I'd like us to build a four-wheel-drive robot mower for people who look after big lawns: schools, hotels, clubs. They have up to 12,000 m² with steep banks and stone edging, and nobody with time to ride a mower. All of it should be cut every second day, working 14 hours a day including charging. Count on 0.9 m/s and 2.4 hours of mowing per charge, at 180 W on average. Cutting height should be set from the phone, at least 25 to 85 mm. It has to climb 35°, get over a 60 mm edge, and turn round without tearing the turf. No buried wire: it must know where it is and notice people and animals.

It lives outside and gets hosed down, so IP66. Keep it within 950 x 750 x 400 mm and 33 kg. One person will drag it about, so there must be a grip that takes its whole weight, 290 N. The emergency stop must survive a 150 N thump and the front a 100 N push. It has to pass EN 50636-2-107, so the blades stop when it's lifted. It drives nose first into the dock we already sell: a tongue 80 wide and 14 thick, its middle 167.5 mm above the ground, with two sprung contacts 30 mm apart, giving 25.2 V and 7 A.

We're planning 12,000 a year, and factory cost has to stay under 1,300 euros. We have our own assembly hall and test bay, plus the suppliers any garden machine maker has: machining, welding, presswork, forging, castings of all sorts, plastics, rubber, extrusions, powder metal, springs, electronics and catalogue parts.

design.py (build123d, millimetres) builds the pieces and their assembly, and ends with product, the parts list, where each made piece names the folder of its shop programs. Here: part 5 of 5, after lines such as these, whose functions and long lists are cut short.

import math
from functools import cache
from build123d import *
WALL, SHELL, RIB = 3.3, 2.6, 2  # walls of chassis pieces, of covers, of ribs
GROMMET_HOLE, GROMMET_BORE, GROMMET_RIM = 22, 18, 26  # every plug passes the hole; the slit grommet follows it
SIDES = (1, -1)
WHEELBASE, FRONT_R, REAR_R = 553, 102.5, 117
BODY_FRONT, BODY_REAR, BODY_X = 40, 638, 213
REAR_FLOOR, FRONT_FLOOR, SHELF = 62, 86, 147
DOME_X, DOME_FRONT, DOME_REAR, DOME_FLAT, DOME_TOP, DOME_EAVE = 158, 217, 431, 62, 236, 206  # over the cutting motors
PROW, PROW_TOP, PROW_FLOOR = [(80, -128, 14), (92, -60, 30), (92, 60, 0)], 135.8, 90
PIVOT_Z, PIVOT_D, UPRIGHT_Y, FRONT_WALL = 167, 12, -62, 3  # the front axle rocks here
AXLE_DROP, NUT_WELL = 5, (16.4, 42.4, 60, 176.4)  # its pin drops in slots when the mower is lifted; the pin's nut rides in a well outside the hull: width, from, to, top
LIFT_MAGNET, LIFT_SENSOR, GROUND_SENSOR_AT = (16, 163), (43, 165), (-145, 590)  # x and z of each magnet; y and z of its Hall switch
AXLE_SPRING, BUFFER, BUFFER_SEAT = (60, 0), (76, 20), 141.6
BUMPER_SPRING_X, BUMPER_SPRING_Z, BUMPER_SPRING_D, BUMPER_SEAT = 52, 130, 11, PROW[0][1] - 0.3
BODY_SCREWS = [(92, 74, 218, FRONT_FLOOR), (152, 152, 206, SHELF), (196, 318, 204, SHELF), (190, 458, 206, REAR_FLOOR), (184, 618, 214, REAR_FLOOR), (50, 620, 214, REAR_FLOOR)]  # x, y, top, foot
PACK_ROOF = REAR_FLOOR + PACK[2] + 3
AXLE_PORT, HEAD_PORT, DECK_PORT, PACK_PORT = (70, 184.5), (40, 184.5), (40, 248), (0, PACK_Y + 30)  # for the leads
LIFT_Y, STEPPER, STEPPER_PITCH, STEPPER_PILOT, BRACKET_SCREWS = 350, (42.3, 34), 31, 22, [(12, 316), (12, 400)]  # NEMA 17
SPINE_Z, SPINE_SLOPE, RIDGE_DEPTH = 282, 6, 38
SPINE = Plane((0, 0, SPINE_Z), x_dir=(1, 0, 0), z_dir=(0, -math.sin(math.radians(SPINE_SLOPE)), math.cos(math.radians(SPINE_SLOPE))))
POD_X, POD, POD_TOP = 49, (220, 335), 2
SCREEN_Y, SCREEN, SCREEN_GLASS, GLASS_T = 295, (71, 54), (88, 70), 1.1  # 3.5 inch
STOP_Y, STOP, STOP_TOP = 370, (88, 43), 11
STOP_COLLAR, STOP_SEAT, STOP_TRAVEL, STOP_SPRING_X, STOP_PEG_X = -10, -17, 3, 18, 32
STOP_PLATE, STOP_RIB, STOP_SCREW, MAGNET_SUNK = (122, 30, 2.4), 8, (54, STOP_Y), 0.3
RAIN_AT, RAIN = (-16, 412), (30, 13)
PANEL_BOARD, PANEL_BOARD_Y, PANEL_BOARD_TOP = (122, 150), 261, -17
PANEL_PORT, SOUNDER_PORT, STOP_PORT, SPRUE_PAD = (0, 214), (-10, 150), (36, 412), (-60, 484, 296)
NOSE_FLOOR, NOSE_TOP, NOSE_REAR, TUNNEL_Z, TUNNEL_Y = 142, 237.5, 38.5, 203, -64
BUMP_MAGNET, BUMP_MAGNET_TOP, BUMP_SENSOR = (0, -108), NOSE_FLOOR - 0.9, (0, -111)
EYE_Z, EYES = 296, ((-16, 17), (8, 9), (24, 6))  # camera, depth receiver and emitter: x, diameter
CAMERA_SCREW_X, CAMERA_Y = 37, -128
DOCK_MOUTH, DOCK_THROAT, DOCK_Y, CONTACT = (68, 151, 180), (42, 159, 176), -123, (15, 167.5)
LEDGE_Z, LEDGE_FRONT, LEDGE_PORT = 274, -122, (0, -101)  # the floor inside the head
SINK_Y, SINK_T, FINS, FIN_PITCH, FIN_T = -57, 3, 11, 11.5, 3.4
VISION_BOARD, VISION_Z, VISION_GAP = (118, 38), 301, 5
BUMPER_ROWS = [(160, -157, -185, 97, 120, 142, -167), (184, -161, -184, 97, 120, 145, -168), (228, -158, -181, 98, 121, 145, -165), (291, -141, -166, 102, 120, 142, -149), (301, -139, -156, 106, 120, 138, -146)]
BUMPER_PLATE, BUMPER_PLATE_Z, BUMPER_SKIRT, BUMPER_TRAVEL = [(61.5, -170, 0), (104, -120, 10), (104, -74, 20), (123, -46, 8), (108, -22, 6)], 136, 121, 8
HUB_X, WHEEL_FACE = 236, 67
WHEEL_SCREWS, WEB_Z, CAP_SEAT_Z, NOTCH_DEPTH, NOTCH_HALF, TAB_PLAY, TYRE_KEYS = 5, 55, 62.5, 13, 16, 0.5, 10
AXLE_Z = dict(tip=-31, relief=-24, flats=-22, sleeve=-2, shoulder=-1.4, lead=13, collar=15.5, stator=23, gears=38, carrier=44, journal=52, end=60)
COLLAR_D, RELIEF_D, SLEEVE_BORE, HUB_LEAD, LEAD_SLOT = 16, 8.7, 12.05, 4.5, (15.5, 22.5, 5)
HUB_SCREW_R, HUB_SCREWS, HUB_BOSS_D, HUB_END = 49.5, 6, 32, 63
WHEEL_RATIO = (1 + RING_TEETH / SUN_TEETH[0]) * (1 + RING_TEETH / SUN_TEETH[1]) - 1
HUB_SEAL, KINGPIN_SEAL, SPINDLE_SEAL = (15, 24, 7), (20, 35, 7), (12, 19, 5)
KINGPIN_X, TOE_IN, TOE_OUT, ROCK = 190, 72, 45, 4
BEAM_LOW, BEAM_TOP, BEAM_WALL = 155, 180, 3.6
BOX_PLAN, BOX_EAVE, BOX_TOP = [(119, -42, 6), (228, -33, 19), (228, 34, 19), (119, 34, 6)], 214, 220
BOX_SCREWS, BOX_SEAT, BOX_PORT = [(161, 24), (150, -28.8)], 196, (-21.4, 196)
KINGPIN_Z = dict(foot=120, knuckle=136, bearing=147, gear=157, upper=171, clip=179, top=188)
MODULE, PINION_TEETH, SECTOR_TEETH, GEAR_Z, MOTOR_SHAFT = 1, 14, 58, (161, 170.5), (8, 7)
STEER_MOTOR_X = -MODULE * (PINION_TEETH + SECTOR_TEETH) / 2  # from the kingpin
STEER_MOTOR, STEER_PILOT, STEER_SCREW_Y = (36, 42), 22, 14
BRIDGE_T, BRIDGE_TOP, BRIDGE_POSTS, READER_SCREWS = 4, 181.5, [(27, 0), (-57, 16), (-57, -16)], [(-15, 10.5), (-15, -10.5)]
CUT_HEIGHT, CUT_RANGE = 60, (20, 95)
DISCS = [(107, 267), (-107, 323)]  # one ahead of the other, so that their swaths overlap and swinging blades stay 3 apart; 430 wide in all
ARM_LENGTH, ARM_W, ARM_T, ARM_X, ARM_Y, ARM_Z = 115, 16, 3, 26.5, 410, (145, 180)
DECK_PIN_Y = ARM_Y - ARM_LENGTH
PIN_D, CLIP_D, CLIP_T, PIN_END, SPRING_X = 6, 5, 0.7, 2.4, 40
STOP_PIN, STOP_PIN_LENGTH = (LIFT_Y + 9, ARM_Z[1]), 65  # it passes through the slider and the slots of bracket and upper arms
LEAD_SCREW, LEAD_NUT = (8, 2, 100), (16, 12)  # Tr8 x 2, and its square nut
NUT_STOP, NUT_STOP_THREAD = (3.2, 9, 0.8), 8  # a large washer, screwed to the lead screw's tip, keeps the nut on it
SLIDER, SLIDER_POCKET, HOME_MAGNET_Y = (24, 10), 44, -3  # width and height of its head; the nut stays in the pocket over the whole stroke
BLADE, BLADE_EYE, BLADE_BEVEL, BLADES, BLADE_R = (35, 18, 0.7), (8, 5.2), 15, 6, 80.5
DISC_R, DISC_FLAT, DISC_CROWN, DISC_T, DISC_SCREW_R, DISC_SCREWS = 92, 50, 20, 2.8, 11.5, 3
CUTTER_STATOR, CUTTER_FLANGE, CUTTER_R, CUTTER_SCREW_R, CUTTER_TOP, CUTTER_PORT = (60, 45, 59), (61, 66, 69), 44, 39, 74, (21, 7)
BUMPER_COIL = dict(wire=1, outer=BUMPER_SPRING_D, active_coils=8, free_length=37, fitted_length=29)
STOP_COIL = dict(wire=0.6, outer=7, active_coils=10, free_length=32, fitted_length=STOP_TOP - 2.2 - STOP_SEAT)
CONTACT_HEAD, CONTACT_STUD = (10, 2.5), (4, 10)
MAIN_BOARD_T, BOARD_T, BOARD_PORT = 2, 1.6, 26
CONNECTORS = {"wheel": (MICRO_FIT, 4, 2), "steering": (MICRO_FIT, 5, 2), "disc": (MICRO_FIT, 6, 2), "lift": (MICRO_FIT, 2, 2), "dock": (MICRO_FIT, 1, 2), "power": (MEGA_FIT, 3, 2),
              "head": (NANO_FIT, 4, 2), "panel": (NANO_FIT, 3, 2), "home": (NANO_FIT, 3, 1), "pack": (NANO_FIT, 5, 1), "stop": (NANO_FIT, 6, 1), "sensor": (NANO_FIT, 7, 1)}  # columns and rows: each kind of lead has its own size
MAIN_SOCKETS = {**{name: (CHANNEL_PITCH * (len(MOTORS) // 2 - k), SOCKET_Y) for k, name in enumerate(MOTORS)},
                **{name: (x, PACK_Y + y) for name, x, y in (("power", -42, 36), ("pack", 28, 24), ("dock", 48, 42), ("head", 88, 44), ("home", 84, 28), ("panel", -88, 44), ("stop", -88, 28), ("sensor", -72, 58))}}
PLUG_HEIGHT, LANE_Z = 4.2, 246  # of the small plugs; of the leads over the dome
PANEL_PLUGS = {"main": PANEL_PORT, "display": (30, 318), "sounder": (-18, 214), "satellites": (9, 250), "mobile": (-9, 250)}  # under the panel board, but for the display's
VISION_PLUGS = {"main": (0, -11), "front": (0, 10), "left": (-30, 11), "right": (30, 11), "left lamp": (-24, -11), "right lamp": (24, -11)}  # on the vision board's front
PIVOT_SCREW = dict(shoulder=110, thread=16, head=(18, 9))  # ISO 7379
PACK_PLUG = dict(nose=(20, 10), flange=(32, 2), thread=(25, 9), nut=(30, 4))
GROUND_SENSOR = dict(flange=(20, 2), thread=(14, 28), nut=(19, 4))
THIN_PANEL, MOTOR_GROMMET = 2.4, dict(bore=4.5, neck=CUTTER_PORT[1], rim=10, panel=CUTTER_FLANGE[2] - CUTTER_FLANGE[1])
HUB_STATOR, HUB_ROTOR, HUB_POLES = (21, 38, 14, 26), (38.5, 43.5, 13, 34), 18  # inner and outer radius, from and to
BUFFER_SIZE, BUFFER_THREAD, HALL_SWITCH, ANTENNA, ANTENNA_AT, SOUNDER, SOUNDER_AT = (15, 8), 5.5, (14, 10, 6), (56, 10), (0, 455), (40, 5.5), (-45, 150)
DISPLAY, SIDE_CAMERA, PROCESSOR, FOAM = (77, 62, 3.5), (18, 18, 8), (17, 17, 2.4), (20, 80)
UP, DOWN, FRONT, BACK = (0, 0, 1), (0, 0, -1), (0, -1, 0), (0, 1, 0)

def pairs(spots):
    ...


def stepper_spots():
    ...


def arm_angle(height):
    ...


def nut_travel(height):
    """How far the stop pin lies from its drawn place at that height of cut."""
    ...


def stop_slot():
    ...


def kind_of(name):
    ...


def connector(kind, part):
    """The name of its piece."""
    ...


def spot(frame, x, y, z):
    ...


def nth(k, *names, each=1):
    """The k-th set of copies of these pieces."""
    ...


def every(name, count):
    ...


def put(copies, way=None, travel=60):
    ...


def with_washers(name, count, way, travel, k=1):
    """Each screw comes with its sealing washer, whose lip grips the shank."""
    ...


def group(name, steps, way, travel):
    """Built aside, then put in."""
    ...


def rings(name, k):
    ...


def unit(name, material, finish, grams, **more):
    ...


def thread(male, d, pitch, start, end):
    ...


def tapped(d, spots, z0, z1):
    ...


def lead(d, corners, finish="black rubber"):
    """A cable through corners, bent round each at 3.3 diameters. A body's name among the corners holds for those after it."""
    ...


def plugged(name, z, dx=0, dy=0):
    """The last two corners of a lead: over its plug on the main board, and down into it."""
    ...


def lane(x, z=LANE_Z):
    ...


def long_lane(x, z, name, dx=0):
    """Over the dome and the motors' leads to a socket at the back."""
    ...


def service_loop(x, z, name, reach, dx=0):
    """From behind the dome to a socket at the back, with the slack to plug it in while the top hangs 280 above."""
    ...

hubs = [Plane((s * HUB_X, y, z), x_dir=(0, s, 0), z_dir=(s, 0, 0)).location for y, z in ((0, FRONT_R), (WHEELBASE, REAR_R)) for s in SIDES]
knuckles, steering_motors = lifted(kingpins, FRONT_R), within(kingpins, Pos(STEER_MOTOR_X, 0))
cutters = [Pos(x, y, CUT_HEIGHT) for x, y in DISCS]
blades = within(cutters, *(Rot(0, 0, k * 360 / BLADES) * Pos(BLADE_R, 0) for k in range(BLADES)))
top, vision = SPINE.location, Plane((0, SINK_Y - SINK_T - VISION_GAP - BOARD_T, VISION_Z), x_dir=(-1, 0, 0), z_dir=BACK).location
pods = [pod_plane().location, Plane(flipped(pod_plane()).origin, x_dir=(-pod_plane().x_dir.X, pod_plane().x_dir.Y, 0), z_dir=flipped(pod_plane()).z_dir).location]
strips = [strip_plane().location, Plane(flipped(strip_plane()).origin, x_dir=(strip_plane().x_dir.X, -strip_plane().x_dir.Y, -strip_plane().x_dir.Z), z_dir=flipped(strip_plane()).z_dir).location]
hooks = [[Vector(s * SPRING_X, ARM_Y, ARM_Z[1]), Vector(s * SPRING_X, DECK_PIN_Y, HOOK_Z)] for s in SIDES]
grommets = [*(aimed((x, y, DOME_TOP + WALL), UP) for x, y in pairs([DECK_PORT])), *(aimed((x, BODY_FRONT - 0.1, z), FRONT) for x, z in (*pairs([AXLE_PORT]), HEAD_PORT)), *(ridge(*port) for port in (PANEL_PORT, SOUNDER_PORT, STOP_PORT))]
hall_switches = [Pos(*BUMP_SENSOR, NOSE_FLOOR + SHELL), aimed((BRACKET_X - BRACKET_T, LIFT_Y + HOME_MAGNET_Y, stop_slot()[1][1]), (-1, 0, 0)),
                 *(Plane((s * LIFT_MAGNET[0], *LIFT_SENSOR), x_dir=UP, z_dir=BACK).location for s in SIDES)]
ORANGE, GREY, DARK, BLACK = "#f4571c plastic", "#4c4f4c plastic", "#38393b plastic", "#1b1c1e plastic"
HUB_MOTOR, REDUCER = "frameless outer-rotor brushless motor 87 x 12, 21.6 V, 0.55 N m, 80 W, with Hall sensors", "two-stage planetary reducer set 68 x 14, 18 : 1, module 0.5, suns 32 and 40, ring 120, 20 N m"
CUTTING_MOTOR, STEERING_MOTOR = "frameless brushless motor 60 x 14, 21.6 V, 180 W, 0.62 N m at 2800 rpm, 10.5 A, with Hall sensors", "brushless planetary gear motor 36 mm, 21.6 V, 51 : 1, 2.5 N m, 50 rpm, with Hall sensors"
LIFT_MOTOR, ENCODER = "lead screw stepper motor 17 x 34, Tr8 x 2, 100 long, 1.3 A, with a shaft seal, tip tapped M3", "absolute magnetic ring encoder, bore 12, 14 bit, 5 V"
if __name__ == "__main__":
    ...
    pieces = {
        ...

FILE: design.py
        "Battery": unit("lithium-ion battery pack 6S4P 21.6 V 20 Ah, sealed, with protection board, power switch, 60 A fuse and thermistor", "cells in a PC-ABS V0 case", BLACK, 2300),
        "Foam pad": unit("self-adhesive foam pad 80 x 20 x 4.5", "foam", "black foam", 1),
        **{name: unit(f"slit epdm membrane grommet for a {neck} mm hole, {neck} x {bore}, {panel} mm panel", "rubber", "black rubber", grams, flexible=True) for name, neck, bore, panel, grams in (
            ("Grommet", GROMMET_HOLE, GROMMET_BORE, WALL, 1.8), ("Thin grommet", GROMMET_HOLE, GROMMET_BORE, THIN_PANEL, 1.7), ("Cutter grommet", MOTOR_GROMMET["neck"], MOTOR_GROMMET["bore"], MOTOR_GROMMET["panel"], 0.3))},
        "Battery plug": unit("sealed blind-mate panel plug M25 x 1.5 with O-ring, 2 poles of 70 A and 5 for signals", "PA6-GF30", BLACK, 22, threads=[thread(True, PACK_PLUG["thread"][0], 1.5, (0, 0, 1), (0, 0, PACK_PLUG["thread"][1]))]),
        "Battery plug nut": unit("panel nut M25 x 1.5", "brass C360", "nickel", 10, threads=[thread(False, PACK_PLUG["thread"][0], 1.5, (0, 0, 0), (0, 0, PACK_PLUG["nut"][1]))]),
        "Ground sensor": unit("sealed time-of-flight distance switch M14 x 1 with O-ring, 5 V, output high up to 110 mm", "PC", BLACK, 7, threads=[thread(True, GROUND_SENSOR["thread"][0], 1, (0, 0, 1), (0, 0, GROUND_SENSOR["thread"][1]))]),
        "Ground sensor nut": unit("panel nut M14 x 1", "brass C360", "nickel", 5, threads=[thread(False, GROUND_SENSOR["thread"][0], 1, (0, 0, 0), (0, 0, GROUND_SENSOR["nut"][1]))]),
        **{connector(kind, part): unit(f"{family} {what}, {rows} x {columns} pins, keyed, {amps} A a pin", material, BLACK, round(0.3 + 0.018 * pitch ** 2 * rows * columns, 1))
           for kind, ((family, pitch, _, _, amps), columns, rows) in CONNECTORS.items() for part, what, material in (("socket", "board socket", "PA6-GF30"), ("plug", "cable plug with latch", "PA6"))},
        "Display": unit("3.5 inch colour display module, 3.3 V, 0.4 W", "glass", "#5d6662 plastic", 32), "Display glass": unit("cover glass 88 x 70 x 1.1", "glass", "clear", 17),
        "Front window": unit("coated camera window 92 x 31 x 1.1", "glass", "clear", 8), "Side window": unit("coated camera window 33 x 27 x 1.1", "glass", "#15161a plastic", 2.5),
        "Front camera": unit("sealed camera module with time-of-flight sensor, 3.3 V, 1.5 W", "FR4 and PC", "#2b2c33 plastic", 24), "Side camera": unit("sealed wide-angle camera module 18 x 18, 3.3 V, 0.3 W", "FR4 and PC", BLACK, 6),
        "Lamp strip": unit("potted self-adhesive LED strip 66 x 8, 5 V, 0.5 W", "FR4", "white plastic", 1.5), "Rain sensor": unit("rain sensor with two stainless electrodes, 3.3 V", "ABS", GREY, 4),
        "Antenna": unit("sealed self-adhesive three-band GNSS and LTE antenna 56 x 10, active, 3.3 V, with two coaxial leads", "ceramic on FR4", "#b9b6ad plastic", 55), "Sounder": unit("sealed loudspeaker 40 x 5.5, 8 ohm, 1 W", "zinc steel", "black", 11),
        "Vent": unit("self-adhesive membrane vent 19 x 0.3 for an 8 mm hole, IP67, 1.6 l/min at 70 mbar", "membrane on a polyester carrier", "black plastic", 0.1),
        "Vision processor": unit("vision processor with memory and regulators in one package, BGA 17 x 17, 3.3 V, 3 W", "epoxy", "black plastic", 2),
        "Hall switch": unit("potted Hall switch 14 x 10 x 6, 5 V, output high above 15 mT", "epoxy", BLACK, 2), "Stop switch": unit("potted Hall switch 14 x 10 x 6, 5 V, output high below 50 mT", "epoxy", BLACK, 2),
        "Pivot bush": unit("flanged plain bush 12 x 14 x 7.5, flange 20, plastic", "filled pa6 with solid lubricant", "dark grey plastic", 0.7),
        "Pivot screw": unit("shoulder screw 12 x 110, M10, ISO 7379, stainless", "stainless steel 304", "stainless steel", 120, threads=[thread(True, 10, 1.5, (0, 0, 0), (0, 0, -PIVOT_SCREW["thread"]))]),
        "Buffer": unit("rubber buffer 15 x 8 with a tapped hole M4", "rubber", "black rubber", 3, threads=tapped(4, [(0, 0)], 0, BUFFER_THREAD)),
        "Barrel plug": unit("ribbed tube plug for a 37 mm bore", "LDPE", BLACK, 4),
        "Wave washer": unit("wave spring washer for bearing 608, 21.6 x 17.8 x 0.3, 30 N", "spring steel", "bright steel", 0.28, flexible=True),
        "Circlip": unit("shaft circlip DIN 471 12 x 1, groove 11.5 x 1.1", "spring steel", "blackened spring steel", 0.5, flexible=True),
        **{name: unit("rotary shaft seal {} x {} x {}, type AS, nbr".format(*size), "rubber", "black rubber", grams) for name, size, grams in (("Hub seal", HUB_SEAL, 4), ("Kingpin seal", KINGPIN_SEAL, 10), ("Spindle seal", SPINDLE_SEAL, 2.5))},
        "Hub stator": unit(HUB_MOTOR, "laminated steel", "steel", 240), "Hub winding": unit(HUB_MOTOR, "copper", "copper", 125), "Hub Hall sensors": unit(HUB_MOTOR, "FR4", "green", 8), "Hub rotor": unit(HUB_MOTOR, "steel and magnets", "zinc steel", 270),
        "Sun gear": unit(REDUCER, "steel", "steel", 17), "Planet carrier": unit(REDUCER, "steel", "blackened steel", 145), "Ring gear": unit(REDUCER, "steel", "steel", 97),
        "Cutter stator": unit(CUTTING_MOTOR, "laminated steel", "steel", 170), "Cutter winding": unit(CUTTING_MOTOR, "copper", "copper", 115), "Cutter rotor": unit(CUTTING_MOTOR, "steel and magnets", "zinc steel", 62),
        "Steering motor": unit(STEERING_MOTOR, "steel and zinc", "steel", 230, threads=tapped(3, [(0, s * STEER_SCREW_Y) for s in SIDES], KINGPIN_Z["upper"] + BRIDGE_T, KINGPIN_Z["upper"] + BRIDGE_T + 6)),
        "Steering motor shaft": unit(STEERING_MOTOR, "steel C45", "steel", 11), "Encoder ring": unit(ENCODER, "bonded ferrite on steel", "black", 6), "Encoder reader": unit(ENCODER, "FR4", "green", 4),
        "Lift motor": unit(LIFT_MOTOR, "laminated steel", "black paint", 214, threads=tapped(3, [(x, y - LIFT_Y) for x, y in stepper_spots()], 0, 4.5)),
        "Lift screw": unit(LIFT_MOTOR, "stainless steel 304", "rolled steel", 35, threads=[thread(True, *LEAD_SCREW[:2], (0, 0, -3), (0, 0, -LEAD_SCREW[2])), *tapped(3, [(0, 0)], -LEAD_SCREW[2], NUT_STOP_THREAD - LEAD_SCREW[2])]),
        "Nut stop washer": unit("large or penny washer ISO7093 M3, 9 x 0.8, zinc steel", "mild steel", "zinc steel", 0.35),
        "Lift nut": unit("square lead nut Tr8 x 2, 16 x 16 x 12", "acetal (POM)", "black plastic", 3.5, threads=[thread(False, *LEAD_SCREW[:2], (0, 0, 0), (0, 0, LEAD_NUT[1]))])}

    bodies, joins, joints, couples, drives, loops, hub_steps = {"frame": ["Tub-1"], "front axle": ["Front axle-1", *every("Pivot bush", 2), *nth(3, "Magnet", each=2)]}, [], [], [], [], [], {}

    def hinge(name, on, at, axis, copies, **more):
        bodies[name] = copies
        joints.append({"name": name, "type": "hinge", "on": on, "moves": name, "at": list(at), "axis": list(axis), **more})

    def slide(name, on, at, axis, travel, copies, **more):
        bodies[name] = copies
        joints.append({"name": name, "type": "slide", "on": on, "moves": name, "at": list(at), "axis": list(axis), "range": travel, **more})

    def join(how, base, *copies):
        joins.extend([copy, base, how] for copy in copies)

    # Off the ground, the front axle's 80 N outweigh its springs' 32: it drops, and its magnets leave the two Hall switches behind the front wall
    slide("axle drop", "frame", (0, 0, PIVOT_Z), DOWN, [0, AXLE_DROP], ["Pivot screw-1", "Pivot head washer-1", "Pivot nut-1"], lifted=True, holds_by="load")
    joints.append({"name": "axle rock", "type": "hinge", "on": "axle drop", "moves": "front axle", "at": [0, 0, PIVOT_Z], "axis": list(BACK), "range": [-ROCK, ROCK]})
    join("press", "Front axle-1", *every("Pivot bush", 2))
    join("glue", "Front axle-1", *nth(3, "Magnet", each=2))
    join("press", "Tub-1", *nth(2, "Hall switch", each=2))
    axle_steps = [put("Front axle-1"), put("Pivot bush-1", FRONT, 20), put("Pivot bush-2", BACK, 20), put(nth(3, "Magnet", each=2), BACK, 20)]

    for k, (side, s) in enumerate(zip(("left", "right"), SIDES), 1):
        cover, kingpin, bridge, cover_grommet = f"{side.title()} steering cover-1", f"Kingpin-{k}", f"Steering bridge-{k}", f"Thin grommet-{k}"
        bodies["front axle"] += [cover, bridge, cover_grommet, *nth(k, "Steering gasket", "Kingpin seal", "Lower kingpin outer ring", "Upper kingpin outer ring", "Steering motor", "Encoder reader"), *nth(k, "Bridge screw", "Bridge washer", each=3),
                                 *nth(k, "Steering motor screw", "Encoder screw", "Steering cover screw", "Steering cover washer", each=2)]
        hinge(f"{side} steering", "front axle", (s * KINGPIN_X, 0, BEAM_LOW), UP, [kingpin, *nth(k, "Knuckle", "Barrel plug", "Steering sector", "Lower kingpin inner ring", "Upper kingpin inner ring", "Circlip", "Encoder ring"), *nth(k, "Knuckle screw", each=2)],
              range=sorted([-s * TOE_IN, s * TOE_OUT]))
        hinge(f"{side} pinion", "front axle", spot(steering_motors[k - 1], 0, 0, GEAR_Z[0]), UP, nth(k, "Steering motor shaft", "Steering pinion"))
        couples.append({"follows": f"{side} pinion", "drive": f"{side} steering", "ratio": -SECTOR_TEETH / PINION_TEETH, "between": nth(k, "Steering pinion", "Steering sector")})
        drives.append({"joint": f"{side} steering", "by": nth(k, "Steering motor", "Steering motor shaft"), "rated": 9.8, "peak": 15.7, "speed": 72})
        join("press", "Front axle-1", *nth(k, "Kingpin seal", "Lower kingpin outer ring"))
        join("press", kingpin, *nth(k, "Lower kingpin inner ring", "Upper kingpin inner ring"))
        join("glue", kingpin, f"Encoder ring-{k}")
        join("glue", "Front axle-1", f"Steering gasket-{k}")
        join("press", bridge, f"Upper kingpin outer ring-{k}")
        join("glue", f"Steering motor shaft-{k}", f"Steering pinion-{k}")  # with retaining compound; the flat drives it
        join("press", f"Knuckle-{k}", f"Barrel plug-{k}")
        join("snap", kingpin, f"Circlip-{k}")
        join("snap", cover, cover_grommet)
        axle_steps += [
            put(rings("Lower kingpin", k), DOWN, 30), put(f"Kingpin seal-{k}", DOWN, 20), put(kingpin, DOWN, 60), put(f"Steering sector-{k}", UP, 50),
            *group(f"{side} bridge", [put(bridge), put(rings("Upper kingpin", k), DOWN, 20), put(nth(k, "Steering motor", "Steering motor shaft"), UP, 30), put(nth(k, "Steering motor screw", each=2), DOWN, 25), put(f"Steering pinion-{k}", DOWN, 20)], UP, 50),
            *with_washers("Bridge", 3, DOWN, 50, k), put(f"Circlip-{k}", UP, 45), put(nth(k, "Encoder ring", "Encoder reader"), UP, 45), put(nth(k, "Encoder screw", each=2), UP, 45), put(f"Steering gasket-{k}", UP, 50),
            *group(f"{side} cover", [put(cover), put(cover_grommet, (-s, 0, 0), 15)], UP, 50), *with_washers("Steering cover", 2, DOWN, 80, k)]

    tyres, wheel_steps = [], []
    for k, (end, side, s) in enumerate([(end, *side) for end in ("front", "rear") for side in zip(("left", "right"), SIDES)], 1):
        name, out, inward, j = f"{side} {end} wheel", (s, 0, 0), (-s, 0, 0), 2 - k % 2
        carrier, axle, rotor, cover, shell = f"{side} steering" if end == "front" else "frame", *nth(k, "Wheel axle", "Hub rotor", "Hub cover", "Hub shell")
        rim_copy, tyre_copy, ring_copy, cap_copy = nth(j, *(f"{end.title()} {part}" for part in ("rim", "tyre", "wheel ring", "wheel cap")))
        bodies[carrier] += [axle, *nth(k, "Lead bush", "Axle sleeve", "Axle washer", "Axle nut", "Hub stator", "Hub winding", "Hub Hall sensors", "Planet carrier", "Hub cover inner ring", "Hub shell inner ring"), *nth(k, "Rotor inner ring", each=2)]
        hinge(name, carrier, spot(hubs[k - 1], 0, 0, 30), (1, 0, 0), [shell, cover, rim_copy, tyre_copy, ring_copy, cap_copy, *nth(k, "Ring gear", "Hub seal", "Hub O-ring", "Hub cover outer ring", "Hub shell outer ring"),
                                                                     *nth(k, "Hub screw", each=HUB_SCREWS), *nth(k, "Wheel screw", each=WHEEL_SCREWS)])
        hinge(f"{side} {end} rotor", carrier, spot(hubs[k - 1], 0, 0, 30), (1, 0, 0), [rotor, f"Sun gear-{k}", *nth(k, "Rotor outer ring", each=2)])
        couples.append({"follows": f"{side} {end} rotor", "drive": name, "ratio": -WHEEL_RATIO, "between": nth(k, "Sun gear", "Ring gear"), "unit": True})
        drives.append({"joint": name, "by": [f"Hub stator-{k}", rotor], "rated": 9, "peak": 18, "speed": 505})
        tyres.append([name, tyre_copy])
        join("press", axle, *nth(k, "Lead bush", "Hub stator", "Hub cover inner ring", "Hub shell inner ring"))
        join("press", rotor, f"Sun gear-{k}", *nth(k, "Rotor outer ring", each=2))
        join("press", cover, *nth(k, "Hub seal", "Hub cover outer ring"))
        join("press", shell, f"Hub shell outer ring-{k}")
        join("glue", shell, f"Ring gear-{k}")  # all with retaining compound
        join("glue", axle, f"Axle sleeve-{k}", *nth(k, "Rotor inner ring", each=2))
        join("snap", rim_copy, tyre_copy)  # stretched on, until its lip drops behind the rim
        hub_steps[k] = [
            put(axle), put(nth(k, "Hub stator", "Hub winding", "Hub Hall sensors"), out, 70),
            *group(f"rotor {k}", [put(rotor), put(rings("Rotor", 2 * k - 1), inward, 30), put(rings("Rotor", 2 * k), out, 20), put(f"Sun gear-{k}", out, 20)], out, 60),
            put(nth(k, "Planet carrier", "Ring gear"), out, 40),
            *group(f"hub cover {k}", [put(cover), put(f"Hub seal-{k}", inward, 15), put(rings("Hub cover", k), out, 20), put(f"Hub O-ring-{k}", out, 20)], inward, 50),
            *group(f"hub shell {k}", [put(shell), put(rings("Hub shell", k), inward, 65)], out, 65), put(nth(k, "Hub screw", each=HUB_SCREWS), inward, 45), put(nth(k, "Axle sleeve", "Lead bush"), inward, 45)]
        inserts, rim_screws = (nth(j, part, each=WHEEL_SCREWS * (end == "rear")) for part in ("Cap insert", "Rim screw"))
        bodies[name] += inserts + rim_screws
        join("press", rim_copy, *inserts)  # knurled and set hot
        wheel_steps += [*group(name, [put(rim_copy), *[put(inserts, out, 25)] * bool(inserts), put(tyre_copy, out, 85)], out, 85), *[put(rim_screws, out, 30)] * bool(rim_screws), put(ring_copy, out, 15), put(cap_copy, out, 15), put(nth(k, "Wheel screw", each=WHEEL_SCREWS), out, 30)]

    mount_steps = []
    for k, s in enumerate(SIDES, 1):
        out, inward = (s, 0, 0), (-s, 0, 0)
        axle_steps += [*group(f"knuckle {k}", [put(f"Knuckle-{k}"), *group(f"hub motor {k}", hub_steps[k], out, 40), put(f"Axle washer-{k}", inward, 105), put(f"Axle nut-{k}", inward, 105), put(f"Barrel plug-{k}", inward, 15)], DOWN, 60),
                       put(f"Knuckle screw-{2 * k - 1}", (0, s, 0), 50), put(f"Knuckle screw-{2 * k}", (0, -s, 0), 50)]
        mount_steps += [*group(f"rear drive {k}", [put(f"Motor mount-{k}"), *group(f"hub motor {k + 2}", hub_steps[k + 2], out, 40), put(f"Axle washer-{k + 2}", inward, 35), put(f"Axle nut-{k + 2}", inward, 35), put(f"Mount O-ring-{k}", inward, 10)], out, 40),
                        *with_washers("Mount", 4, inward, 18, k)]

    # The slider lies on the lift's nut, which sets the height of cut. The deck stays level on the parallelograms; a bump swings them up, and the slider lifts off the nut
    arm_range, stroke = ([round(at(h), 2) for h in CUT_RANGE] for at in (arm_angle, nut_travel))
    slide("lift", "frame", (0, LIFT_Y, STOP_PIN[1]), UP, stroke, ["Lift nut-1"])
    slide("deck float", "lift", (0, LIFT_Y, STOP_PIN[1]), UP, [0, stroke[1]], ["Lift slider-1", "Magnet-2", "Stop pin-1"], holds_by="load")
    hinge("lift screw", "frame", (0, LIFT_Y, DOME_TOP), UP, ["Lift screw-1", "Nut stop washer-1", "Nut stop screw-1"])
    couples.append({"follows": "lift screw", "drive": "lift", "ratio": -360 / LEAD_SCREW[1], "between": ["Lift screw-1", "Lift nut-1"]})
    drives.append({"joint": "lift", "by": ["Lift motor-1", "Lift screw-1"], "rated": 150, "peak": 200, "speed": 2.5})
    arm_steps = []
    for k, (name, z, pin) in enumerate((("upper arms", ARM_Z[1], 3), ("lower arms", ARM_Z[0], 2)), 1):
        (left, right), tie = nth(k, "Lift arm", each=2), f"Arm tie-{k}"
        hinge(name, "frame", (0, ARM_Y, z), (-1, 0, 0), [left, right, tie], range=arm_range)
        join("weld", tie, left, right)
        arm_steps[:0] = [*group(name, [put(left), put(tie, (-1, 0, 0), 20), put(right, (-1, 0, 0), 20)], UP, 70), put(f"Lift pin-{pin}", (1, 0, 0), 70)]
    hinge("deck", "upper arms", (0, DECK_PIN_Y, ARM_Z[1]), (1, 0, 0), ["Deck-1", "Lift pin-2", "Lift pin-3", "Spring pin-2", *(clip for k in (2, 3, 5) for clip in nth(k, "E-clip", each=2)), *every("Cutter screw", 6)], range=arm_range)
    loops += [{"between": ["lower arms", "deck"], "at": [0, DECK_PIN_Y, ARM_Z[0]], "axis": [1, 0, 0]},
              {"between": ["upper arms", "deck float"], "type": "slot", "at": [ARM_X + ARM_T / 2, *STOP_PIN], "axis": [1, 0, 0], "along": list(BACK)}]
    join("press", "Deck-1", "Lift pin-2", "Lift pin-3", "Spring pin-2")
    join("press", "Lift bracket-1", *every("Clinch nut", 4))  # clinched
    join("glue", "Lift bracket-1", "Hall switch-2")
    join("press", "Lift slider-1", "Magnet-2", "Stop pin-1")
    for k, pin in enumerate(every("Lift pin", 3) + every("Spring pin", 2), 1):
        join("snap", pin, *nth(k, "E-clip", each=2))

    deck_steps, disc_steps = [put("Deck-1"), put("Spring pin-2", (1, 0, 0), 75), put(nth(5, "E-clip", each=2), UP, 12)], []
    for k, side in enumerate(("left", "right"), 1):
        housing, cap, spindle, disc = nth(k, "Cutter housing", "Cutter cap", "Spindle", "Disc")
        inserts, blade_screws = nth(k, "Blade insert", each=BLADES), nth(k, "Blade screw", each=BLADES)
        bodies["deck"] += [housing, cap, *nth(k, "Cutter stator", "Cutter winding", "Cutter O-ring", "Cutter grommet", "Spindle seal", "Wave washer"), *nth(k, "Spindle outer ring", each=2), *nth(k, "Cutter cap screw", each=3)]
        hinge(f"{side} disc", "deck", spot(cutters[k - 1], 0, 0, 0), UP, [spindle, disc, *nth(k, "Cutter rotor", "Spindle sleeve", "Disc hub", "Spindle washer", "Spindle nut"), *nth(k, "Spindle inner ring", each=2), *nth(k, "Disc screw", each=DISC_SCREWS), *inserts, *blade_screws])
        drives.append({"joint": f"{side} disc", "by": nth(k, "Cutter stator", "Cutter rotor"), "rated": 0.6, "peak": 0.7, "speed": 2800 * 6})
        for j in range((k - 1) * BLADES, k * BLADES):
            hinge(f"blade {j + 1}", f"{side} disc", spot(blades[j], 0, 0, 0), UP, [f"Blade-{j + 1}"])
        join("press", housing, *nth(k, "Cutter stator", "Spindle seal"), f"Spindle outer ring-{2 * k - 1}")
        join("snap", cap, f"Cutter grommet-{k}")
        join("press", spindle, f"Cutter rotor-{k}", *nth(k, "Spindle inner ring", each=2))
        join("glue", spindle, f"Spindle sleeve-{k}")  # with retaining compound, which seals it
        join("press", disc, *inserts)  # knurled and set hot
        deck_steps += [*group(f"{side} cutter", [
            put(housing), put(f"Spindle seal-{k}", DOWN, 15), put(rings("Spindle", 2 * k - 1), UP, 45), put(nth(k, "Cutter stator", "Cutter winding"), UP, 35), *group(f"{side} spindle", [put(spindle), put(f"Cutter rotor-{k}", UP, 35), put(rings("Spindle", 2 * k), UP, 15)], UP, 70),
            put(nth(k, "Cutter O-ring", "Wave washer"), UP, 15), *group(f"{side} cutter cap", [put(cap), put(f"Cutter grommet-{k}", UP, 10)], UP, 20), put(nth(k, "Cutter cap screw", each=3), UP, 20)], UP, 130),
            put(nth(k, "Cutter screw", each=3), UP, 80), put(f"Spindle sleeve-{k}", DOWN, 35), put(f"Disc hub-{k}", DOWN, 30), put(f"Spindle washer-{k}", DOWN, 20), put(f"Spindle nut-{k}", DOWN, 20)]
        disc_steps += [*group(f"{side} disc", [put(disc), put(inserts, DOWN, 15), put(nth(k, "Blade", each=BLADES), DOWN, 10), put(blade_screws, DOWN, 15)], DOWN, 70), put(nth(k, "Disc screw", each=DISC_SCREWS), DOWN, 80)]
    deck_steps += [
        *arm_steps,
        *group("lift", [put("Lift bracket-1"), put(every("Clinch nut", 4), DOWN, 110), put("Hall switch-2", DOWN, 70), put(["Lift motor-1", "Lift screw-1"], UP, 110), put(every("Lift motor screw", 4), DOWN, 110),
                        *group("slider", [put("Lift slider-1"), put("Magnet-2", (1, 0, 0), 10)], DOWN, 60), put("Lift nut-1", DOWN, 50), put("Nut stop washer-1", DOWN, 15), put("Nut stop screw-1", DOWN, 20)], BACK, 130),
        put(["Lift pin-1", "Spring pin-1", "Stop pin-1"], (1, 0, 0), 90), put(every("E-clip", 8), UP, 12), put(every("Relief spring", 2), UP, 60)]

    # A knock at one end swings the bumper a little as it slides
    slide("bumper", "frame", (0, BUMPER_ROWS[0][1], BUMPER_SPRING_Z), BACK, [0, BUMPER_TRAVEL], ["Bumper-1", "Magnet-1"])
    normal = tuple(SPINE.z_dir)
    beneath = tuple(-SPINE.z_dir)

    slide("stop button", "frame", spot(top, 0, STOP_Y, 0), beneath, [0, STOP_TRAVEL], ["Stop button-1", *nth(2, "Magnet", each=2)])
    join("stake", "Bumper-1", "Magnet-1")
    join("glue", "Stop button-1", *nth(2, "Magnet", each=2))
    join("glue", "Stop plate-1", *every("Stop switch", 2))
    deck_grommets, front_grommets, ridge_grommets = (every("Grommet", len(grommets))[a:b] for a, b in ((0, 2), (2, 5), (5, 8)))
    join("snap", "Tub-1", *deck_grommets, *front_grommets)
    join("snap", "Upper body-1", *ridge_grommets)
    join("snap", "Vision cover-1", "Thin grommet-3")
    join("glue", "Heat sink-1", "Vision cover-1")
    join("glue", "Upper body-1", "Antenna-1", "Sounder-1", "Vent-1", "Panel gasket-1")
    join("glue", "Spine-1", "Display-1", "Display glass-1", "Status light-1", "Rain sensor-1")
    join("glue", "Cowl-1", "Left light strip-1", "Right light strip-1", *every("Side window", 2), *every("Side camera", 2))
    join("glue", "Left light strip-1", "Lamp strip-1")
    join("glue", "Right light strip-1", "Lamp strip-2")
    join("glue", "Bezel-1", "Front window-1")
    join("glue", "Nose-1", "Hall switch-1")
    join("glue", "Battery-1", *every("Foam pad", 2))
    sockets, plugs = ([copy for kind in CONNECTORS for copy in every(connector(kind, part), sum(kind_of(name) == kind for name in MAIN_SOCKETS))] for part in ("socket", "plug"))
    join("solder", "Main board-1", *sockets)
    for pair in zip(sockets, plugs):
        join("snap", *pair)
    join("solder", "Vision board-1", "Vision processor-1")

    facing_of = lambda frame, s=1: [s * (a - b) for a, b in zip(spot(frame, 0, 0, 100), spot(frame, 0, 0, 0))]
    head_steps = [
        put("Cowl-1"), *(step for k, side in enumerate(("Left", "Right"), 1) for step in (
            *group(f"{side} lamp", [put(f"{side} light strip-1"), put(f"Lamp strip-{k}", facing_of(strips[k - 1], -1), 5)], -Plane(strips[k - 1]).y_dir, 25), put(f"Side window-{k}", facing_of(pods[k - 1]), 20), put(f"Side camera-{k}", facing_of(pods[k - 1], -1), 10))),
        *group("vision computer", [put("Heat sink-1"), *group("vision board", [put("Vision board-1"), put("Vision processor-1", BACK, 10)], FRONT, 20), put(every("Vision board screw", 2), FRONT, 20),
                                   put("Vision cover-1", FRONT, 30), put("Thin grommet-3", FRONT, 15)], BACK, 70),
        put(every("Heat sink washer", 2), DOWN, 60), put(every("Heat sink screw", 2), DOWN, 60), put("Head cap-1", UP, 30), put(every("Head cap screw", 2), DOWN, 100),
        *group("nose", [put("Nose-1"), put("Hall switch-1", UP, 110)], DOWN, 40), put(every("Cowl screw", 4), DOWN, 130),
        *group("bezel", [put("Bezel-1"), put("Front window-1", FRONT, 20), put("Front camera-1", BACK, 30), put(every("Camera screw", 2), BACK, 30), put(every("Charging contact", 2), FRONT, 45), *(put(nth(k, "Contact nut", each=2), BACK, 20) for k in (1, 2))], FRONT, 60),
        put(every("Bezel screw", 2), DOWN, 130)]
    top_steps = [
        put("Upper body-1"), put(["Antenna-1", "Sounder-1", "Vent-1", "Panel gasket-1", *ridge_grommets], normal, 20), put("Tail handle-1", UP, 70), *with_washers("Handle", 4, DOWN, 30),
        *group("spine", [put("Spine-1"), put("Display glass-1", normal, 20), put("Rain sensor-1", normal, 20), put(["Display-1", "Status light-1", "Key pad-1"], beneath, 60),
                         *group("stop button", [put("Stop button-1"), put(nth(2, "Magnet", each=2), beneath, 10)], beneath, 60), put(every("Stop spring", 2), beneath, 60),
                         *group("stop plate", [put("Stop plate-1"), put(every("Stop switch", 2), beneath, 15)], beneath, 40), put(every("Stop plate screw", 2), beneath, 40), put("Panel board-1", beneath, 40), put(every("Panel board screw", 6), beneath, 40)], normal, 70),
        *with_washers("Spine", 6, beneath, 130), put(["Left side panel-1", "Right side panel-1"], UP, 220), *with_washers("Side panel", 6, DOWN, 170)]
    # The wheel motors' leads get their plugs on the bench, once they are through axle and kingpin. All leads then go through the tub's ports with their plugs on, and the grommets follow;
    # the two leads from the top are plugged in while it hangs over the tub
    order = [
        put("Tub-1"), put("Battery plug-1", DOWN, 110), put("Battery plug nut-1", UP, 100), put("Ground sensor-1", DOWN, 40), put("Ground sensor nut-1", UP, 150), put(nth(2, "Hall switch", each=2), UP, 60),
        put(every("Buffer", 2), UP, 100), put(every("Buffer screw", 2), DOWN, 70), *mount_steps,
        put("Rear panel-1", BACK, 70), *with_washers("Rear panel", 4, FRONT, 30), *group("bumper", [put("Bumper-1"), put("Magnet-1", UP, 10), put(every("Bumper spring", 2), DOWN, 40)], UP, 130), put(every("Axle spring", 2), UP, 150),
        *group("front axle", axle_steps, UP, 200), put("Pivot nut-1", DOWN, 100), *group("pivot", [put("Pivot screw-1"), put("Pivot head washer-1", BACK, 135)], FRONT, 260),
        *group("main board", [put("Main board-1"), put(sockets, UP, 15)], UP, 90), put(every("Main board screw", 4), UP, 90),
        put(["Left guard-1", "Right guard-1"], DOWN, 100), put(every("Guard screw", 4), DOWN, 100), *group("deck", deck_steps, DOWN, 220), *with_washers("Bracket", 4, UP, 45), put("Lift motor seal-1", UP, 50),
        *group("head", head_steps, UP, 120), put(every("Nose screw", 4), DOWN, 90), put(deck_grommets, UP, 15), put(front_grommets, BACK, 15),
        put(plugs, UP, 40), put("Body seal-1", UP, 160), *group("top", top_steps, UP, 280), *with_washers("Body", 2 * len(BODY_SCREWS), DOWN, 180),
        *group("battery", [put("Battery-1"), put(every("Foam pad", 2), UP, 10)], DOWN, 110), put("Battery hatch-1", DOWN, 20), put(every("Hatch screw", 4), DOWN, 30), *wheel_steps, *disc_steps]

    springs = [*({"copy": f"Axle spring-{k}", "from": ["frame", [x, y, PROW_FLOOR + WALL]], "to": ["front axle", [x, y, BEAM_TOP - BEAM_WALL]]} for k, (x, y) in enumerate(pairs([AXLE_SPRING]), 1)),
               *({"copy": f"Bumper spring-{k}", "from": ["frame", [s * BUMPER_SPRING_X, BUMPER_SEAT, BUMPER_SPRING_Z]], "to": ["bumper", [s * BUMPER_SPRING_X, BUMPER_SEAT - BUMPER_COIL["fitted_length"], BUMPER_SPRING_Z]]} for k, s in enumerate(SIDES, 1)),
               *({"copy": f"Stop spring-{k}", "from": ["frame", spot(top, s * STOP_SPRING_X, STOP_Y, STOP_SEAT)], "to": ["stop button", spot(top, s * STOP_SPRING_X, STOP_Y, STOP_SEAT + STOP_COIL["fitted_length"])]} for k, s in enumerate(SIDES, 1)),
               *({"copy": f"Relief spring-{k}", "from": ["frame", list(a + (b - a).normalized() * CLIP_D / 2)], "to": ["deck", list(b + (a - b).normalized() * CLIP_D / 2)]} for k, (a, b) in enumerate(hooks, 1))]

    # Rails. The pack gives 21.6 V behind its own power switch and a 60 A fuse. The panel's first key, or the dock, wakes it; the controller holds it on, and lets go to switch the mower off.
    # The dock charges it, 25.2 V and 7 A, through a switch that the controller closes once it senses the dock and the pack's thermistor allows. The main board steps down to
    # 5 V, 3 A for the panel, the sensors and, switched, the head, and 3.3 V, 0.5 A for its controller. Panel, head and pack talk to it by CAN.
    # Each brushless motor has a gate driver that commutates from the Hall sensors in its lead, six transistors, a shunt and a socket of its own. Rated and peak: wheels 5 and 10 A,
    # discs 10.5 and 12 A on two pins a phase, steering 1 and 1.6 A, with the encoder on the same plug. The lift's driver holds 1.3 A; its home switch has a plug of its own.
    # That is 45 A at the ratings; by the shunts the controller keeps the sum under 50 A. The bumper's switch shares the head's plug, the rain sensor the stop switches'.
    # Stop, lift and ground switches each drive a line high against a resistor, so a broken lead or a lost supply reads as tripped. Either stop switch brakes all eight motors by the drivers'
    # brake inputs, without the controller; either lift switch, or the ground sensor under the tail, brakes the discs. The controller keeps the stop until a key is pressed.
    # The panel board has the RTK receiver, with LTE, Wi-Fi and Bluetooth for its corrections and the map.
    cables, on_spine = [], lambda *points: [spot(top, *p) for p in points]
    plug_y, plug_z, below_ridge = SINK_Y - SINK_T - VISION_GAP - BOARD_T - PLUG_HEIGHT, PANEL_BOARD_TOP - BOARD_T - PLUG_HEIGHT, -RIDGE_DEPTH - 11

    def into_cover(name, reach):
        """Through the vision cover's grommet to a plug of the board."""
        x, z = VISION_PLUGS[name]
        return [(-x / 6, reach, VISION_Z + 0.4 * z), (-x / 6, plug_y - 12, VISION_Z + 0.4 * z), (-x, plug_y - 5, VISION_Z + z), (-x, plug_y, VISION_Z + z)]

    def from_nose(a, b):
        """Down through the nose's floor into the head's port, a to the side of its middle and b above it."""
        (x, z), over = HEAD_PORT, TUNNEL_Z + 12 + b
        return [(x + a, -30, over), (x + a, 0, over), (x + a, 22, z + b), (x + a, BODY_FRONT + 22, z + b)]

    def into_room(name, a, b):
        """From under the ridge up through the panel's port to a plug of the board."""
        x, y = PANEL_PORT
        return [(x + a, y + b, below_ridge), (x + a, y + b, -31), (*PANEL_PLUGS[name], -31), (*PANEL_PLUGS[name], plug_z)]

    for k, (side, s) in enumerate(zip(("left", "right"), SIDES)):
        sided = lambda *points: [p if isinstance(p, str) else (s * p[0], *p[1:]) for p in points]
        (port_x, port_z), (box_y, box_z), box_x, motor_x, steering_x = AXLE_PORT, BOX_PORT, BOX_PLAN[0][0], KINGPIN_X + STEER_MOTOR_X, MAIN_SOCKETS[f"{side} steering"][0]

        def to_tub(a, b):
            """From a steering cover's grommet, where it lies a to the side of the middle and b above it, down under the nose's edge and through the tub's."""
            x, y, z = port_x + 2 * a, box_y + 2 * a, port_z + 5
            return sided((box_x - 4, box_y + a, box_z + b), (box_x - 19, y, z), "frame", (x, y, z), (x, BODY_FRONT + 22, z))

        cables += [
            lead(HUB_LEAD, [*sided(f"{side} steering", (HUB_X + AXLE_Z["lead"], 0, FRONT_R), (KINGPIN_X, 0, FRONT_R), "front axle", (KINGPIN_X, 0, 205), (motor_x + 16, box_y, box_z + 4)), *to_tub(0, 2.6),
                       *lane(MAIN_SOCKETS[f"{side} front wheel"][0]), *plugged(f"{side} front wheel", LANE_Z)]),
            lead(3.5, [*sided("front axle", (motor_x - 9, -15.8, box_z - 2), (box_x + 8, box_y + 2.2, box_z - 2)), *to_tub(2.2, -2), *lane(steering_x), *plugged(f"{side} steering", LANE_Z)]),
            lead(2, [*sided("front axle", (KINGPIN_X - 3, -15, BRIDGE_TOP + 3), (motor_x + 16, -20, box_z - 6), (motor_x - 12, -20, box_z - 5), (box_x + 8, box_y - 2.4, box_z - 2)), *to_tub(-2.4, -2),
                     *lane(steering_x, LANE_Z + 3), *plugged(f"{side} steering", LANE_Z + 3, 6)]),
            lead(HUB_LEAD, [*sided((HUB_X + AXLE_Z["lead"], WHEELBASE, REAR_R), (150, WHEELBASE, REAR_R), (150, WHEELBASE, 206)), *plugged(f"{side} rear wheel", 206)]),
            lead(4.5, ["deck", *((DISCS[k][0], DISCS[k][1] - CUTTER_PORT[0], CUT_HEIGHT + z) for z in (CUTTER_STATOR[2] + 3.6, CUTTER_TOP + 16)),
                       "frame", *sided((118, 352, 184), (60, 352, 200), (56, 290, 206), (DECK_PORT[0] - 1.5, DECK_PORT[1], 210), (DECK_PORT[0] - 1.5, DECK_PORT[1], 258), (54, 300, 258)), *plugged(f"{side} disc", 258)]),
            *(lead(1.5, [body, *(spot(hubs[j], 0, y, z) for y, z in ((0, AXLE_Z["lead"]), (0, LEAD_SLOT[1] - 3.5), (HUB_STATOR[0] - 0.5, LEAD_SLOT[1] - 3.5)))], "copper") for j, body in ((k, f"{side} steering"), (k + 2, "frame"))),
            lead(2.5, [*sided((CONTACT[0], DOCK_Y + CONTACT_STUD[1], CONTACT[1]), (CONTACT[0], -99, CONTACT[1]), (CONTACT[0], -99, TUNNEL_Z + 16)), *from_nose(4.8 * s, 4), *long_lane(1.5 * s + 62, LANE_Z + 5, "dock", 1.5 * s)],
                 "red plastic" if s > 0 else "black rubber"),
            lead(1.5, [*(spot(pods[k], 0, 0, -SHELL - SIDE_CAMERA[2] - z) for z in (0, 12)), *sided((62, -100, 316)), *into_cover(side, -100)]),
            lead(1.5, [*(spot(strips[k], s * 12, 8, -SHELL - z) for z in (3, 12)), *sided((95, -100, 250), (60, -88, 256), (17, -100, 256), (17, -100, VISION_Z - 4.4)), *into_cover(f"{side} lamp", -100)]),
            lead(2, [*(spot(hall_switches[2 + k], HALL_SWITCH[0] / 2 + up, 0, HALL_SWITCH[2] / 2) for up in (0, 14)), *long_lane(1.1 * s - 72, LANE_Z - 2, "sensor", 5 * s)]),
            lead(2, [*on_spine(*((s * STOP_PEG_X, STOP_Y, z) for z in (STOP_SEAT - STOP_PLATE[2] - HALL_SWITCH[2], -33)), *((STOP_PORT[0] + 2.2 * s, STOP_PORT[1], z) for z in (-33, below_ridge - 8))), *service_loop(1.1 * s - 45, 214, "stop", 172, 4 * s)]),
            lead(1.2, on_spine((12 + 2 * s, ANTENNA_AT[1] - 25, -36), *((STOP_PORT[0] + 5 * s, STOP_PORT[1] + 4, z) for z in (-30, below_ridge)), (14 * s + 32, 260, below_ridge), *into_room(("satellites", "mobile")[k], 4.5 * s, 4)))]
    cables += [
        *(lead(6, [(PACK_PORT[0], PACK_PORT[1] + 3.1 * s, z) for z in (PACK_ROOF + PACK_PLUG["thread"][1], 211)] + plugged("power", 211, dy=3.1 * s), finish) for s, finish in zip(SIDES, ("red plastic", "black rubber"))),
        lead(2.5, [(PACK_PORT[0] + 7, PACK_PORT[1], z) for z in (PACK_ROOF + PACK_PLUG["thread"][1], 198)] + plugged("pack", 198)),
        lead(3.5, [(0, LIFT_Y + STEPPER[0] / 2, DOME_TOP + 26), *plugged("lift", DOME_TOP + 26)]),
        lead(2, [(21, LIFT_Y + HOME_MAGNET_Y, stop_slot()[1][1] + HALL_SWITCH[1] / 2), (21, LIFT_Y + HOME_MAGNET_Y, 220), (14, DOME_REAR - 5, 220), (46, DOME_REAR - 5, 220), (DECK_PORT[0] + 3, DECK_PORT[1], 224), (DECK_PORT[0] + 3, DECK_PORT[1], 250), *long_lane(46, 250, "home")[1:]]),
        lead(2.5, [(*GROUND_SENSOR_AT, z) for z in (REAR_FLOOR + GROUND_SENSOR["thread"][1], 198)] + plugged("sensor", 198)),
        lead(4, [*into_cover("main", LEDGE_PORT[1] - 6)[::-1], (0, LEDGE_PORT[1] - 6, TUNNEL_Z + 17.5), *from_nose(0, 5.5), *long_lane(73, LANE_Z + 4, "head")]),
        lead(2, [(*BUMP_SENSOR, NOSE_FLOOR + SHELL + HALL_SWITCH[2]), (*BUMP_SENSOR, TUNNEL_Z + 14), *from_nose(0, 2), *long_lane(71, LANE_Z - 2, "head", 3.7)]),
        lead(1.5, [(0, CAMERA_Y + 1.6, EYE_Z), (0, CAMERA_Y + 8, EYE_Z), *into_cover("front", CAMERA_Y + 16)]),
        lead(4, [*on_spine((*PANEL_PORT, plug_z), (*PANEL_PORT, -RIDGE_DEPTH - 19)), (-62, DOME_FRONT + 12, LANE_Z + 2), *service_loop(-62, 220, "panel", 165)]),
        lead(1.5, [*on_spine((*RAIN_AT, -8), (*RAIN_AT, -31), *((STOP_PORT[0], STOP_PORT[1] - 4, z) for z in (-31, below_ridge - 8))), *service_loop(-48, 214, "stop", 175)]),
        lead(1.5, on_spine((SOUNDER_AT[0] + SOUNDER[0] / 2, SOUNDER_AT[1], -34), (SOUNDER_AT[0] + SOUNDER[0] / 2 + 4, SOUNDER_AT[1], -30), (*SOUNDER_PORT, -30), (*SOUNDER_PORT, below_ridge), *into_room("sounder", -5, -2))),
        lead(1.5, on_spine((*PANEL_PLUGS["display"], PANEL_BOARD_TOP + PLUG_HEIGHT), (*PANEL_PLUGS["display"], -8), (-20, SCREEN_Y, -10), (-20, SCREEN_Y, POD_TOP - SHELL - DISPLAY[2])))]

    product = {
        "name": "Four-wheel-drive robot mower", "yearly": 12000, "pieces": pieces, "bodies": bodies, "joins": joins, "joints": joints, "loops": loops, "couples": couples, "drives": drives, "springs": springs,
        "stops": [*({"joint": "axle rock", "at": s * ROCK, "between": ["Front axle-1", f"Buffer-{k}"]} for k, s in enumerate(SIDES, 1)),
                  *({"joint": "bumper", "at": at, "between": ["Bumper-1", "Tub-1"]} for at in (0, BUMPER_TRAVEL)), *({"joint": "lift", "at": at, "between": ["Stop pin-1", "Lift bracket-1"]} for at in stroke),
                  {"joint": "deck float", "at": 0, "between": ["Lift slider-1", "Lift nut-1"]},
                  *({"joint": "axle drop", "at": at, "between": ["Pivot screw-1", "Tub-1"]} for at in (0, AXLE_DROP)),
                  {"joint": "stop button", "at": 0, "between": ["Stop button-1", "Spine-1"]}, {"joint": "stop button", "at": STOP_TRAVEL, "between": ["Stop button-1", "Stop plate-1"]}],
        "followers": [{"joint": "deck float", "between": ["Lift slider-1", "Lift nut-1"], "toward": -1}],
        "rolls": {"along": list(FRONT), "wheels": tyres},
        "cables": cables, "order": order,
        "show": [{"move": {"lift": -12, "left disc": 360, "right disc": -360}, "seconds": 1},
                 {"move": {"roll": 700, "left disc": 1800, "right disc": -1800}, "seconds": 2, "steady": True},
                 {"move": {"left steering": -65, "right steering": 65, "lift": 14}, "seconds": 1.5},
                 {"move": {"left steering": 0, "right steering": 0, "lift": 0}, "seconds": 1.5}],
        # The hull, the motors and the rooms of the three boards are sealed for IP66; what lies outside them is potted. The steering cases breathe through their kingpins
        "spec": {"size": [850, 610, 351], "grams": 29600, "volts": 21.6, "watts": 180, "ip": 66, "run_hours": 2.4,
                 "loads": [{"on": "Tail handle-1", "newtons": 290, "way": list(UP), "at": [0, 646, 345]}, {"joint": "bumper", "newtons": 100}, {"joint": "stop button", "newtons": 150}]}}
